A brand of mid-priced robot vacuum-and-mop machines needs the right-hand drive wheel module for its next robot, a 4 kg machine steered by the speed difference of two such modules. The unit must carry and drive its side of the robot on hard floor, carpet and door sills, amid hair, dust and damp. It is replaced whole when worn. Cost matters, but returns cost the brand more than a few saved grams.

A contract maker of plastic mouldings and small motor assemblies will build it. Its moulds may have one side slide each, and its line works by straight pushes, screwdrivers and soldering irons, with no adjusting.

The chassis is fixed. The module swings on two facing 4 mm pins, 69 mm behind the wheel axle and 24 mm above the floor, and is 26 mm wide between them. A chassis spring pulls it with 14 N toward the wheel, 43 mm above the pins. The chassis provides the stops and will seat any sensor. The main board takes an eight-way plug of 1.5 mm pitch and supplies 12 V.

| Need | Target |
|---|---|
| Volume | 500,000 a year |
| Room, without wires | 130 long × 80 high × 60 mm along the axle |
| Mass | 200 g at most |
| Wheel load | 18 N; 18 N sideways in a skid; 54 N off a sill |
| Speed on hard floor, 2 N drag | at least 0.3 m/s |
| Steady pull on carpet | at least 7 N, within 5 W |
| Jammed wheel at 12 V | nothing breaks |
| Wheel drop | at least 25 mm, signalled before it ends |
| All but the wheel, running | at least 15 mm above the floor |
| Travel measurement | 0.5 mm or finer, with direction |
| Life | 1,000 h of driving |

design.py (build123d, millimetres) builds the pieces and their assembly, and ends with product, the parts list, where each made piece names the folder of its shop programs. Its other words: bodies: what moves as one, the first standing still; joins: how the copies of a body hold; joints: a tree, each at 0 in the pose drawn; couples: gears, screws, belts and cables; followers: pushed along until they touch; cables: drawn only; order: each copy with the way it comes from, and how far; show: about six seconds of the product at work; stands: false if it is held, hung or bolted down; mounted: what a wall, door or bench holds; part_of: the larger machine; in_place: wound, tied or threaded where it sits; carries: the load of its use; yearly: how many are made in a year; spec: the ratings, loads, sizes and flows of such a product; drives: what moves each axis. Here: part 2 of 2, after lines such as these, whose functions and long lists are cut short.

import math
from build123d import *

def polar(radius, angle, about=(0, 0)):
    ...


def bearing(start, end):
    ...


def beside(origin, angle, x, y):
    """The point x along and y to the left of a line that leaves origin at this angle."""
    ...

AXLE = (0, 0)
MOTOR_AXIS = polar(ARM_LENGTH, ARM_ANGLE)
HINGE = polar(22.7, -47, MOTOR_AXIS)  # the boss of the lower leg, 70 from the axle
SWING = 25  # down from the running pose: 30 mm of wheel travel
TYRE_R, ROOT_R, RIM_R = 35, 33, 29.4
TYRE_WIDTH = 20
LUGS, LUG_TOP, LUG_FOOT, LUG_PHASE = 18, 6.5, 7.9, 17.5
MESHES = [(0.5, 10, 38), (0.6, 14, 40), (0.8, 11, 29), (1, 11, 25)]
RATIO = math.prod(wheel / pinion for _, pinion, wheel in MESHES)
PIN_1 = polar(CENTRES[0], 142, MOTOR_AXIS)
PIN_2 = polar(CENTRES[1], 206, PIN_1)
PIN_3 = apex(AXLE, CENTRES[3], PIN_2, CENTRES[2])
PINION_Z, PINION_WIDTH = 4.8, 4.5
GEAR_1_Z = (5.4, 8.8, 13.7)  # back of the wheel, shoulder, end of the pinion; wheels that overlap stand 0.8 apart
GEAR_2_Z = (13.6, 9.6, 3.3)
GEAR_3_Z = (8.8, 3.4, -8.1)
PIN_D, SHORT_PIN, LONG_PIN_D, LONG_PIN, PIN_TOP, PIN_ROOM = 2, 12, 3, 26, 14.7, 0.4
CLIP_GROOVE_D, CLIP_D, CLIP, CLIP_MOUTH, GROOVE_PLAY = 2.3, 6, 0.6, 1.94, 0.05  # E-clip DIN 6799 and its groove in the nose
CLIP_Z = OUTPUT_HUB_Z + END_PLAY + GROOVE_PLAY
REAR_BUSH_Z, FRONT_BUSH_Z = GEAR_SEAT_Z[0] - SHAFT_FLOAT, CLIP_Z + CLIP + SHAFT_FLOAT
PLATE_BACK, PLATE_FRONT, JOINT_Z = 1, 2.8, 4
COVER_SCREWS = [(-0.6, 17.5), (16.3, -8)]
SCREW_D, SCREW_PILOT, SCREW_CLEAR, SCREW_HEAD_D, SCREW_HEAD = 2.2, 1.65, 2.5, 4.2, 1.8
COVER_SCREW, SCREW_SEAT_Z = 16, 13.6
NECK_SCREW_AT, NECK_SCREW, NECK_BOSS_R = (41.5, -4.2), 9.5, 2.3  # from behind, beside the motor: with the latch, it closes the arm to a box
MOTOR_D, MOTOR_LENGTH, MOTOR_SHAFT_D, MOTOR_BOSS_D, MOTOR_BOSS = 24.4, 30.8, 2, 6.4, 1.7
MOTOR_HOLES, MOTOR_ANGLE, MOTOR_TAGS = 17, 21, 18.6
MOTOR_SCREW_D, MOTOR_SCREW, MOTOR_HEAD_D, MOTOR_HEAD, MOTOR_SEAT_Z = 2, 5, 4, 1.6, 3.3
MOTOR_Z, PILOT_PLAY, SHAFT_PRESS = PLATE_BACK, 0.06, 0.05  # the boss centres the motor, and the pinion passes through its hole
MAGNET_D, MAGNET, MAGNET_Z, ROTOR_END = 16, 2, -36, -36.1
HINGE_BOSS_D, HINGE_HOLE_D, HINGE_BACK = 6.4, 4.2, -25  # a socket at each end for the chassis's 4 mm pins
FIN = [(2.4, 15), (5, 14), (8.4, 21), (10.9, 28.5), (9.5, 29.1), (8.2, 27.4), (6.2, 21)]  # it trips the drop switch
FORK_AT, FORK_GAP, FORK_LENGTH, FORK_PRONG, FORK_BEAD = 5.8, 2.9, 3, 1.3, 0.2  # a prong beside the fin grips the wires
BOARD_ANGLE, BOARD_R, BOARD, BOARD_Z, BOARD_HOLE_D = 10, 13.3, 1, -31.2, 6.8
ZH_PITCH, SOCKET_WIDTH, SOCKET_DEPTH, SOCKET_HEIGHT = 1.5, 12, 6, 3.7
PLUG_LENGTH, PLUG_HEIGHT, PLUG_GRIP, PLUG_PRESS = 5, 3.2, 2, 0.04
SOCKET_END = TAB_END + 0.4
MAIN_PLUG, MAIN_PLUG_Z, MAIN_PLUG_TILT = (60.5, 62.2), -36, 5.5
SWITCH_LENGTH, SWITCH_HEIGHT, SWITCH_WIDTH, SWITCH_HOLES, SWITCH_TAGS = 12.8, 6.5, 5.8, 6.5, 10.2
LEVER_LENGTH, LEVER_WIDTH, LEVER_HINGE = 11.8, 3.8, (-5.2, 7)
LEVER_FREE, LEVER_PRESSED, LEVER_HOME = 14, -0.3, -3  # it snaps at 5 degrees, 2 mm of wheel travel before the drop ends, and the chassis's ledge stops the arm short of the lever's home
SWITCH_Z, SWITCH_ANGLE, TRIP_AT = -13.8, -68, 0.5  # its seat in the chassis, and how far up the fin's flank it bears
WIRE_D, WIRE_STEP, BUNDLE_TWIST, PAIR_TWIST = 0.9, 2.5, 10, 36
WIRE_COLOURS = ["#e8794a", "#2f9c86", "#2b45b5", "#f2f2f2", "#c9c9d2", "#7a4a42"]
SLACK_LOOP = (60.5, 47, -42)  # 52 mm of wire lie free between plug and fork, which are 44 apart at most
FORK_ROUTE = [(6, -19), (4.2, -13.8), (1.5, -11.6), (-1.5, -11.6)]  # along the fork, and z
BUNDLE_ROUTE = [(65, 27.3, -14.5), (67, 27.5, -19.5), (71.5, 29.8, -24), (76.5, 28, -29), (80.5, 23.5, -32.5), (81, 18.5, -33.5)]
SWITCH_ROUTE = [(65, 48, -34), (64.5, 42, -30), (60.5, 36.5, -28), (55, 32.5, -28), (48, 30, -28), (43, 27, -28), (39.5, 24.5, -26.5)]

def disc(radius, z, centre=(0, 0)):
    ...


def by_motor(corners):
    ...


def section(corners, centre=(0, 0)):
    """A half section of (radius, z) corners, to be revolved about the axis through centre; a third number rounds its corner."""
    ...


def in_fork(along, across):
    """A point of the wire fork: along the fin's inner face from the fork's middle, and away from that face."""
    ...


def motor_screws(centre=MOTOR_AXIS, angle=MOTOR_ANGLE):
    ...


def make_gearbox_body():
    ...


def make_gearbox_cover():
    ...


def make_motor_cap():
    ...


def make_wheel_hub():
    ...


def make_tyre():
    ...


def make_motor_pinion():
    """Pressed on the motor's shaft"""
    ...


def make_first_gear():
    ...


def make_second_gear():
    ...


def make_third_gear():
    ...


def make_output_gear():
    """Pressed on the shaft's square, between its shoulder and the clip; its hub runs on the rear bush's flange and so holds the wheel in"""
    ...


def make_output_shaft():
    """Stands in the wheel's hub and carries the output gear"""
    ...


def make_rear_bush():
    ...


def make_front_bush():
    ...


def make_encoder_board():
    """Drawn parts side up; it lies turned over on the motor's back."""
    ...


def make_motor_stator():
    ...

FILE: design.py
def make_motor_rotor():
    with BuildPart() as rotor:
        extrude(disc(MOTOR_SHAFT_D / 2, ROTOR_END - MOTOR_Z), PINION_Z + PINION_WIDTH - ROTOR_END)
        chamfer(rotor.edges().filter_by(GeomType.CIRCLE), 0.2)
        extrude(disc((MOTOR_SHAFT_D + SHAFT_PRESS) / 2, PINION_Z - MOTOR_Z), PINION_WIDTH - 0.5)  # knurled for the pinion
    return rotor.part


def make_encoder_magnet():
    with BuildPart() as magnet:
        extrude(disc(MAGNET_D / 2, 0), MAGNET)
        Hole((MOTOR_SHAFT_D - SHAFT_PRESS) / 2)
    return magnet.part


def dowel(diameter, length):
    with BuildPart() as pin:
        extrude(disc(diameter / 2, 0), length)
        chamfer(pin.edges().filter_by(GeomType.CIRCLE), diameter / 10)
    return pin.part


def make_short_pin():
    return dowel(PIN_D, SHORT_PIN)


def make_long_pin():
    return dowel(LONG_PIN_D, LONG_PIN)


def make_shaft_clip():
    """Keeps the shaft in the output gear"""
    with BuildPart() as clip:
        with BuildSketch():
            Circle(CLIP_D / 2)
            Circle(CLIP_GROOVE_D / 2, mode=Mode.SUBTRACT)
            Rectangle(CLIP_D, CLIP_MOUTH, align=(Align.MIN, Align.CENTER), mode=Mode.SUBTRACT)
        extrude(amount=CLIP)
    return clip.part


def pan_screw(diameter, length, head, height, point):
    with BuildPart() as screw:
        extrude(disc(head / 2, 0), height)
        fillet(screw.edges().filter_by(GeomType.CIRCLE).sort_by(Axis.Z)[-1], height / 2)
        revolve(section([(0, 0), (diameter / 2, 0), (diameter / 2, point - length), (max(diameter / 2 - point, 0.2), -length), (0, -length)]), Axis.Z)
        for turn in (0, 90):  # cross recess
            with BuildSketch(Plane.XZ.rotated((0, 0, turn))) as wing:
                Polygon((-0.3 * head, height), (-0.1 * head, 0.3 * height), (0.1 * head, 0.3 * height), (0.3 * head, height), align=None)
            extrude(wing.sketch, 0.25, both=True, mode=Mode.SUBTRACT)
    return screw.part


def make_motor_screw():
    return pan_screw(MOTOR_SCREW_D, MOTOR_SCREW, MOTOR_HEAD_D, MOTOR_HEAD, 0.25)


def make_cover_screw():
    return pan_screw(SCREW_D, COVER_SCREW, SCREW_HEAD_D, SCREW_HEAD, 1.75)


def make_neck_screw():
    return pan_screw(SCREW_D, NECK_SCREW, SCREW_HEAD_D, SCREW_HEAD, 1.75)


def plug_width(ways):
    return (ways + 1) * ZH_PITCH


def make_board_socket():
    """Its mouth looks along +x from x = 0."""
    with BuildPart() as socket:
        Box(SOCKET_DEPTH, SOCKET_WIDTH, SOCKET_HEIGHT, align=(Align.MAX, Align.CENTER, Align.MIN))
        with Locations((0, 0, SOCKET_HEIGHT / 2)):
            Box(PLUG_LENGTH - PLUG_GRIP, plug_width(6) - 1 - PLUG_PRESS, PLUG_HEIGHT - 0.8 - PLUG_PRESS, align=(Align.MAX, Align.CENTER, Align.CENTER), mode=Mode.SUBTRACT)
        with Locations((-SOCKET_DEPTH, 0, 0)), GridLocations(0, ZH_PITCH, 1, 6):
            Box(1, 0.5, 0.3, align=(Align.MAX, Align.CENTER, Align.MIN))
    return socket.part


def plug(ways):
    """Its wires enter at x = 0 and its nose points along -x."""
    with BuildPart() as housing:
        Box(PLUG_GRIP, plug_width(ways), PLUG_HEIGHT, align=(Align.MAX, Align.CENTER, Align.CENTER))
        Box(PLUG_LENGTH, plug_width(ways) - 1, PLUG_HEIGHT - 0.8, align=(Align.MAX, Align.CENTER, Align.CENTER))
        with GridLocations(0, ZH_PITCH, 1, ways):
            Box(0.8, 1.1, 1.4, align=(Align.MAX, Align.CENTER, Align.CENTER), mode=Mode.SUBTRACT)
        with Locations((0.5 - PLUG_LENGTH, 0, 0.8 - PLUG_HEIGHT / 2)), GridLocations(0, ZH_PITCH, 1, ways):
            Box(1.6, 0.8, 1, align=(Align.MIN, Align.CENTER, Align.MAX), mode=Mode.SUBTRACT)
    return housing.part


def make_board_plug():
    return plug(6)


def make_main_plug():
    return plug(8)


def make_drop_switch():
    """Its base lies on y = 0, with the tags below and the lever above."""
    with BuildPart() as switch:
        Box(SWITCH_LENGTH, SWITCH_HEIGHT, SWITCH_WIDTH, align=(Align.CENTER, Align.MIN, Align.CENTER))
        fillet(switch.edges().filter_by(Axis.Z), 0.4)
        with Locations((0, 1.5, 0)), GridLocations(SWITCH_HOLES, 0, 2, 1):
            Hole(1)
        with GridLocations(SWITCH_TAGS / 2, 0, 3, 1):
            Box(0.4, 3, 0.9, align=(Align.CENTER, Align.MAX, Align.CENTER))
        with Locations(*[(*LEVER_HINGE, side * (LEVER_WIDTH / 2 + 0.55)) for side in (1, -1)]):  # ears of the lever
            Box(1.8, 1.6, 0.9)
        with Locations((-2, SWITCH_HEIGHT, 0)):  # plunger, drawn pressed in
            Box(1.2, 0.8, 2.9)
        for side in (1, -1):  # seam of the base, and the window of its latch
            with Locations((0, 3, side * SWITCH_WIDTH / 2)):
                Box(SWITCH_LENGTH, 0.2, 0.3, mode=Mode.SUBTRACT)
                Box(1.6, 1.6, 0.8, mode=Mode.SUBTRACT)
        with Locations(LEVER_HINGE):
            Cylinder(0.2, SWITCH_WIDTH - 0.4)
    return switch.part


def make_switch_lever():
    with BuildPart() as lever:
        with BuildSketch():
            Circle(0.45)
            with Locations((0, 0.3)):
                Rectangle(LEVER_LENGTH, 0.3, align=(Align.MIN, Align.CENTER))
            Circle(0.22, mode=Mode.SUBTRACT)
        extrude(amount=LEVER_WIDTH / 2, both=True)
    return lever.part


# Placing

UPRIGHT = Location((0, 0, TYRE_R), (90, 0, 0))


def at(centre, z=0.0, angle=0.0, over=False):
    return UPRIGHT * Pos(*centre, z) * Rot(0, 0, angle) * Rot(180 * over, 0, 0)


def spot(centre, z):
    return [centre[0], -z, centre[1] + TYRE_R]


def tooth_phases():
    """The angle of each gear at which its pinion has a tooth opposite a gap of the next wheel; the output gear stands as its shaft does."""
    axes, angles = [AXLE, PIN_3, PIN_2, PIN_1, MOTOR_AXIS], [LUG_PHASE]
    for (_, pinion, wheel), a, b in zip(reversed(MESHES), axes, axes[1:]):
        line = bearing(b, a)
        angles.insert(0, (line + (line + 180 + 180 / wheel - angles[0]) * wheel / pinion) % (360 / pinion))
    return angles


def switch_seat():
    """Where the switch stands so that the fin presses the tip of its lever at the end of the drop."""
    top, knee = by_motor(FIN[5:7])
    flank = polar(TRIP_AT, bearing(knee, top), knee)
    dropped = polar(math.dist(HINGE, flank), bearing(HINGE, flank) + SWING, HINGE)
    x, y = beside(LEVER_HINGE, LEVER_PRESSED, LEVER_LENGTH, 0.45)
    return beside(dropped, SWITCH_ANGLE, -x, -y)


def beside_switch(x, y):
    return beside(switch_seat(), SWITCH_ANGLE, x, y)


def on_board(x, y):
    return beside(MOTOR_AXIS, BOARD_ANGLE, x, y)


PLUG_Z = BOARD_Z - BOARD - SOCKET_HEIGHT / 2
TURNS = tooth_phases()


def strand(body, route, lead, tail, ring_r, phase, twist):
    """One wire of a twisted bundle: it comes from the chassis by lead, winds round the route on body, and ends in tail."""
    points, across = [], Vector(1, 0, 0)
    spline = Edge.make_spline([Vector(*p) for p in route])
    steps = round(spline.length / WIRE_STEP)
    for k in range(steps + 1):
        centre, way = spline.position_at(k / steps), spline.tangent_at(k / steps)
        across = (across - way * across.dot(way)).normalized()
        angle = math.radians(phase + twist * spline.length * k / steps)
        points.append((body, centre + (across * math.cos(angle) + way.cross(across) * math.sin(angle)) * ring_r))
    points = [("chassis", Vector(*p)) for p in lead] + points + [(body, Vector(*p)) for p in tail]
    through = []
    for k, (body, p) in enumerate(points):
        way = ((p - points[max(k - 1, 0)][1]).normalized() if k else Vector()) + ((points[k + 1][1] - p).normalized() if k < len(points) - 1 else Vector())
        way = way.normalized()
        through.append([body, [round(v, 2) for v in spot((p.X, p.Y), p.Z)], [round(v, 2) for v in (way.X, -way.Z, way.Y)]])
    return through


def main_pin(k, out):
    return (*beside(MAIN_PLUG, MAIN_PLUG_TILT, (k - 3.5) * ZH_PITCH, -out), MAIN_PLUG_Z)


def harness():
    cables = []
    route = [(*in_fork(along, FORK_GAP / 2), z) for along, z in FORK_ROUTE] + BUNDLE_ROUTE
    for k, colour in enumerate(WIRE_COLOURS):
        lead = [main_pin(k, -0.6), main_pin(k, 4), (SLACK_LOOP[0] + (k - 3.5) * 1.2, *SLACK_LOOP[1:])]
        tail = [(*on_board(SOCKET_END + PLUG_GRIP + out, (2.5 - k) * ZH_PITCH), PLUG_Z) for out in (1.5, 0, -0.6)]
        through = strand("arm", route, lead, tail, WIRE_D, 60 * k, BUNDLE_TWIST)
        cables.append({"d": WIRE_D, "finish": f"{colour} plastic", "through": through})
    for k, side in ((6, -1), (7, 1)):
        tail = [(*beside_switch(side * SWITCH_TAGS / 2, -2.4), SWITCH_Z - back) for back in (6, 3, 0)]
        through = strand("chassis", SWITCH_ROUTE, [main_pin(k, -0.6), main_pin(k, 4)], tail, WIRE_D / 2 + 0.05, 90 * side, PAIR_TWIST)
        cables.append({"d": WIRE_D, "finish": "black plastic", "through": through})
    return cables


if __name__ == "__main__":
    short_pin, motor_screw, cover_screw = make_short_pin(), make_motor_screw(), make_cover_screw()
    assembly = Compound(children=[
        at(AXLE) * make_gearbox_body(),  # Gearbox body-1
        at(AXLE) * make_gearbox_cover(),  # Gearbox cover-1
        at(MOTOR_AXIS, 0, BOARD_ANGLE) * make_motor_cap(),  # Motor cap-1
        at(AXLE, 0, LUG_PHASE) * make_wheel_hub(),  # Wheel hub-1
        at(AXLE, 0, LUG_PHASE) * make_tyre(),  # Tyre-1
        at(MOTOR_AXIS, MOTOR_Z, MOTOR_ANGLE) * make_motor_stator(),  # Motor stator-1
        at(MOTOR_AXIS, MOTOR_Z) * make_motor_rotor(),  # Motor rotor-1
        at(MOTOR_AXIS, PINION_Z, TURNS[0]) * make_motor_pinion(),  # Motor pinion-1
        at(PIN_1, 0, TURNS[1]) * make_first_gear(),  # First gear-1
        at(PIN_2, 0, TURNS[2]) * make_second_gear(),  # Second gear-1
        at(PIN_3, 0, TURNS[3]) * make_third_gear(),  # Third gear-1
        at(AXLE, 0, TURNS[4]) * make_output_gear(),  # Output gear-1
        at(AXLE, 0, LUG_PHASE) * make_output_shaft(),  # Output shaft-1
        at(AXLE, CLIP_Z) * make_shaft_clip(),  # Shaft clip-1
        at(AXLE, REAR_BUSH_Z, over=True) * make_rear_bush(),  # Rear bush-1
        at(AXLE, FRONT_BUSH_Z) * make_front_bush(),  # Front bush-1
        *[at(pin, PIN_TOP - SHORT_PIN) * short_pin for pin in (PIN_1, PIN_2)],  # Short pin
        at(PIN_3, PIN_TOP - LONG_PIN) * make_long_pin(),  # Long pin-1
        *[at(screw, MOTOR_SEAT_Z, 40) * motor_screw for screw in motor_screws()],  # Motor screw
        *[at(screw, SCREW_SEAT_Z, 30) * cover_screw for screw in COVER_SCREWS],  # Cover screw
        at(NECK_SCREW_AT, PLATE_BACK, over=True) * make_neck_screw(),  # Neck screw-1
        at(MOTOR_AXIS, BOARD_Z, BOARD_ANGLE, over=True) * make_encoder_board(),  # Encoder board-1
        at(MOTOR_AXIS, MAGNET_Z) * make_encoder_magnet(),  # Encoder magnet-1
        at(on_board(SOCKET_END, 0), BOARD_Z - BOARD, BOARD_ANGLE, over=True) * make_board_socket(),  # Board socket-1
        at(on_board(SOCKET_END + PLUG_GRIP, 0), PLUG_Z, BOARD_ANGLE) * make_board_plug(),  # Board plug-1
        at(MAIN_PLUG, MAIN_PLUG_Z, MAIN_PLUG_TILT - 90) * make_main_plug(),  # Main plug-1
        at(switch_seat(), SWITCH_Z, SWITCH_ANGLE) * make_drop_switch(),  # Drop switch-1
        at(beside_switch(*LEVER_HINGE), SWITCH_Z, SWITCH_ANGLE + LEVER_FREE) * make_switch_lever(),  # Switch lever-1
    ])

BLACK, ACROSS = "#343b42 plastic", [0, -1, 0]
FRONT, BEHIND = [0, -1, 0], [0, 1, 0]
MOTOR = "brushed DC motor, 370 frame 24.4 x 30.8, 12 V 6470 rpm, 23 mN m and 1.35 A stalled, knurled front shaft and rear shaft"
LEVER_SWITCH = "subminiature lever microswitch 12.8 x 6.5 x 5.8, 30 V 0.1 A"
STALL_TORQUE, RATED_TORQUE, MOTOR_RPM, EFFICIENCY = 0.023, 0.006, 6470, 0.75
WHEEL_LOAD = 18  # its share of a 4 kg robot


def made(folder, material, finish):
    return {"folder": folder, "material": material, "finish": finish}


def hinge(name, on, moves, centre, z, **more):
    return {"name": name, "type": "hinge", "on": on, "moves": moves, "at": spot(centre, z), "axis": ACROSS, **more}


def put(*copies, way, travel):
    return {"put": list(copies), "from": way, "travel": travel}


product = {
    "name": "Robot vacuum drive wheel module, right hand",
    "yearly": 500000,
    "part_of": "robot vacuum",
    "stands": False,
    "mounted": ["Drop switch-1"],  # the chassis seats the switch, and carries the arm on its two pins
    # The grease on the gears and in the hinge's sockets is not listed
    "pieces": {
        "Gearbox body": made("gearbox_body", "PC-ABS", "#2c333c plastic"),
        "Gearbox cover": made("gearbox_cover", "ABS", "#434b50 plastic"),
        "Motor cap": made("motor_cap", "ABS", BLACK),
        "Wheel hub": made("wheel_hub", "ABS", "#474e55 plastic"),
        "Tyre": made("tyre", "TPE", "#222b34 rubber"),
        "Motor pinion": made("motor_pinion", "brass C360", "brass"),
        "First gear": made("first_gear", "acetal (POM)", "#f1efe6 plastic"),
        "Second gear": made("second_gear", "PA6", "#e6e0c8 plastic"),
        "Third gear": made("third_gear", "acetal (POM)", "#f1efe6 plastic"),
        "Output gear": made("output_gear", "PA6", "#e6e0c8 plastic"),
        "Output shaft": made("output_shaft", "stainless steel 420", "stainless steel"),
        "Rear bush": made("rear_bush", "sintered bronze", "bronze"),
        "Front bush": made("front_bush", "sintered bronze", "bronze"),
        "Encoder board": made("encoder_board", "FR4", "#2f9e55 plastic"),
        "Motor stator": {"bought": MOTOR, "finish": "zinc steel", "material": "steel", "grams": 50, "threads": [
            {"male": False, "d": MOTOR_SCREW_D, "pitch": 0.4, "from": [*hole, 0], "to": [*hole, -4]} for hole in motor_screws((0, 0), 0)]},
        "Motor rotor": {"bought": MOTOR, "finish": "steel", "material": "steel", "grams": 1.2},
        "Encoder magnet": {"bought": "encoder magnet disc 16 x 2, 8 poles, rubber-bonded ferrite, bore 2", "finish": "#2a2624 plastic", "material": "ferrite", "grams": 1.5},
        "Short pin": {"bought": f"ISO2338 {PIN_D}x{SHORT_PIN}"},
        "Long pin": {"bought": f"ISO2338 {LONG_PIN_D}x{LONG_PIN}"},
        "Shaft clip": {"bought": f"DIN6799 {CLIP_GROOVE_D}"},
        "Motor screw": {"bought": f"ISO7045 M{MOTOR_SCREW_D}x{MOTOR_SCREW}", "finish": "zinc steel"},  # ordered with a locking patch, which is not drawn
        "Cover screw": {"bought": f"TAPPING {SCREW_D}x{COVER_SCREW}", "finish": "zinc steel"},
        "Neck screw": {"bought": f"TAPPING {SCREW_D}x{NECK_SCREW}", "finish": "zinc steel"},
        "Board socket": {"bought": "JST ZH socket S6B-ZR-SM4A, 6 ways, 2 A", "finish": "#e9e4d2 plastic", "material": "PA6", "grams": 0.4},
        "Board plug": {"bought": "JST ZH plug ZHR-6 with crimp contacts, 2 A", "finish": "#f4f2ea plastic", "material": "PA6", "grams": 0.3},
        "Main plug": {"bought": "JST ZH plug ZHR-8 with crimp contacts, 2 A", "finish": "#f4f2ea plastic", "material": "PA6", "grams": 0.4},
        "Drop switch": {"bought": LEVER_SWITCH, "finish": "#3c4650 plastic", "material": "PA6", "grams": 0.6},
        "Switch lever": {"bought": LEVER_SWITCH, "finish": "stainless steel", "material": "stainless steel 304", "grams": 0.1},
    },
    "bodies": {
        "chassis": ["Drop switch-1", "Main plug-1"],
        "arm": ["Gearbox body-1", "Gearbox cover-1", "Motor cap-1", "Motor stator-1", "Rear bush-1", "Front bush-1", "Short pin-1", "Short pin-2", "Long pin-1",
                "Motor screw-1", "Motor screw-2", "Cover screw-1", "Cover screw-2", "Neck screw-1", "Encoder board-1", "Board socket-1", "Board plug-1"],
        "rotor": ["Motor rotor-1", "Motor pinion-1", "Encoder magnet-1"],
        "gear 1": ["First gear-1"],
        "gear 2": ["Second gear-1"],
        "gear 3": ["Third gear-1"],
        "wheel": ["Output shaft-1", "Output gear-1", "Shaft clip-1", "Wheel hub-1", "Tyre-1"],
        "lever": ["Switch lever-1"],
    },
    "joins": [
        # Bushes and pins are shut in as well, so none of them hangs on its fit.
        ["Rear bush-1", "Gearbox body-1", "press"], ["Front bush-1", "Gearbox cover-1", "press"],
        ["Short pin-1", "Gearbox body-1", "press"], ["Short pin-2", "Gearbox body-1", "press"], ["Long pin-1", "Gearbox body-1", "press"],
        ["Motor pinion-1", "Motor rotor-1", "press"], ["Encoder magnet-1", "Motor rotor-1", "press"],
        ["Wheel hub-1", "Output shaft-1", "overmould"], ["Tyre-1", "Wheel hub-1", "overmould"],
        ["Output gear-1", "Output shaft-1", "press"], ["Gearbox cover-1", "Gearbox body-1", "snap"], ["Motor cap-1", "Encoder board-1", "snap"],
        ["Encoder board-1", "Motor stator-1", "solder"], ["Board socket-1", "Encoder board-1", "solder"],
        ["Board plug-1", "Board socket-1", "press"],  # held by the friction of its contacts and pulled by hand
    ],
    "joints": [
        # Running, the level top of the ribbed block bears on a pad under the wheel bay's roof, which clears the tyre; dropped, its slanted edge lies on the bay's ledge.
        # The tension spring, 14 N, hangs on the upper leg's hook 43 above the pins and pulls toward the wheel; it counts as load
        hinge("swing", "chassis", "arm", HINGE, (PLATE_BACK + HINGE_BACK) / 2, range=[0, SWING], hosted=True, lifted=True, holds_by="load"),
        hinge("wheel", "arm", "wheel", AXLE, REAR_BUSH_Z),
        hinge("gear 3", "arm", "gear 3", PIN_3, GEAR_3_Z[1]),
        hinge("gear 2", "arm", "gear 2", PIN_2, GEAR_2_Z[1]),
        hinge("gear 1", "arm", "gear 1", PIN_1, GEAR_1_Z[1]),
        hinge("rotor", "arm", "rotor", MOTOR_AXIS, MOTOR_Z),
        hinge("switch", "chassis", "lever", beside_switch(*LEVER_HINGE), SWITCH_Z, range=[LEVER_HOME - LEVER_FREE, 0]),
    ],
    "couples": [
        {"follows": "gear 3", "drive": "wheel", "ratio": -MESHES[3][2] / MESHES[3][1], "between": ["Third gear-1", "Output gear-1"]},
        {"follows": "gear 2", "drive": "gear 3", "ratio": -MESHES[2][2] / MESHES[2][1], "between": ["Second gear-1", "Third gear-1"]},
        {"follows": "gear 1", "drive": "gear 2", "ratio": -MESHES[1][2] / MESHES[1][1], "between": ["First gear-1", "Second gear-1"]},
        {"follows": "rotor", "drive": "gear 1", "ratio": -MESHES[0][2] / MESHES[0][1], "between": ["Motor pinion-1", "First gear-1"]},
    ],
    "followers": [{"joint": "switch", "between": ["Switch lever-1", "Gearbox body-1"], "toward": 1}],
    "drives": [{"joint": "wheel", "by": ["Motor stator-1", "Motor rotor-1"], "rated": round(RATED_TORQUE * RATIO * EFFICIENCY, 2),
                "peak": round(STALL_TORQUE * RATIO * EFFICIENCY, 2), "speed": round(6 * MOTOR_RPM / RATIO), "brake": False}],
    # Rails, all from the robot's main board through the eight-way plug:
    #   motor: PWM H-bridge on the 14.4 V battery, held to 12 V; 0.4 A running, 1.35 A stalled; orange and green wires
    #     the bridge's current sensing cuts a jam; behind it, fuse F1 on the board (24 V, against 16.8 V of a full battery)
    #     holds 0.75 A cold and 0.55 A at 60 C, where it trips at 1.1 A
    #   sensors: 5 V, 15 mA; blue wire, ground on the brown one
    #   encoder: Hall switches U1 and U2, in quadrature, to two counter inputs; white and grey wires
    #   drop switch: black pair on its COM and NC tags, 3.3 V and 1 mA; it opens when the wheel drops, and the controller turns the bridge off
    "cables": harness(),
    "order": [
        {"put": ["Gearbox body-1"]},
        put("Rear bush-1", way=FRONT, travel=20),
        put("Short pin-1", "Short pin-2", "Long pin-1", way=FRONT, travel=20),
        {"group": "motor", "steps": [
            {"put": ["Motor stator-1", "Motor rotor-1"]},
            put("Motor pinion-1", way=FRONT, travel=10),
            {"group": "board", "steps": [{"put": ["Encoder board-1"]}, put("Board socket-1", way=BEHIND, travel=10)]},
            put("@board", way=BEHIND, travel=10),
            put("Encoder magnet-1", way=BEHIND, travel=10)]},
        put("@motor", way=BEHIND, travel=35),
        put("Motor screw-1", "Motor screw-2", way=FRONT, travel=15),
        {"group": "wheel", "steps": [
            {"put": ["Output shaft-1"]},
            put("Wheel hub-1", way=BEHIND, travel=10),
            {"put": ["Tyre-1"], "in_place": "poured"}]},
        put("@wheel", way=BEHIND, travel=40),
        put("Output gear-1", way=FRONT, travel=22),
        put("Shaft clip-1", way=[-1, 0, 0], travel=10),
        put("Third gear-1", way=FRONT, travel=22),
        put("First gear-1", way=FRONT, travel=15),
        put("Second gear-1", way=FRONT, travel=15),
        {"group": "cover", "steps": [{"put": ["Gearbox cover-1"]}, put("Front bush-1", way=BEHIND, travel=15)]},
        put("@cover", way=FRONT, travel=20),
        put("Cover screw-1", "Cover screw-2", way=FRONT, travel=22),
        put("Neck screw-1", way=BEHIND, travel=40),
        put("Motor cap-1", way=BEHIND, travel=25),
        put("Board plug-1", way=[math.cos(math.radians(BOARD_ANGLE)), 0, math.sin(math.radians(BOARD_ANGLE))], travel=10),
        put("Drop switch-1", "Switch lever-1", way=BEHIND, travel=20),
        put("Main plug-1", way=BEHIND, travel=10),
    ],
    "show": [
        {"move": {"wheel": -360}, "seconds": 2, "steady": True},
        {"move": {"wheel": -540, "swing": SWING}, "seconds": 1.2},
        {"move": {"wheel": -720, "swing": 0}, "seconds": 1.2},
        {"move": {"wheel": -450}, "seconds": 1.6},
    ],
    "carries": [{"on": ["Tyre-1"], "newtons": WHEEL_LOAD, "way": [0, 0, 1]}],
    "spec": {"size": [115, 54, None], "grams": 170, "volts": 12, "watts": 5,
             "loads": [{"joint": "wheel", "newton_metres": round(STALL_TORQUE * RATIO * EFFICIENCY, 2)},
                       {"on": "Tyre-1", "newtons": WHEEL_LOAD, "way": ACROSS, "at": [0, TYRE_WIDTH / 2, 0]},  # skidding sideways
                       {"on": "Tyre-1", "newtons": 3 * WHEEL_LOAD, "way": [0, 0, 1], "at": [0, TYRE_WIDTH / 2, 0]}]},  # dropping off a sill
}
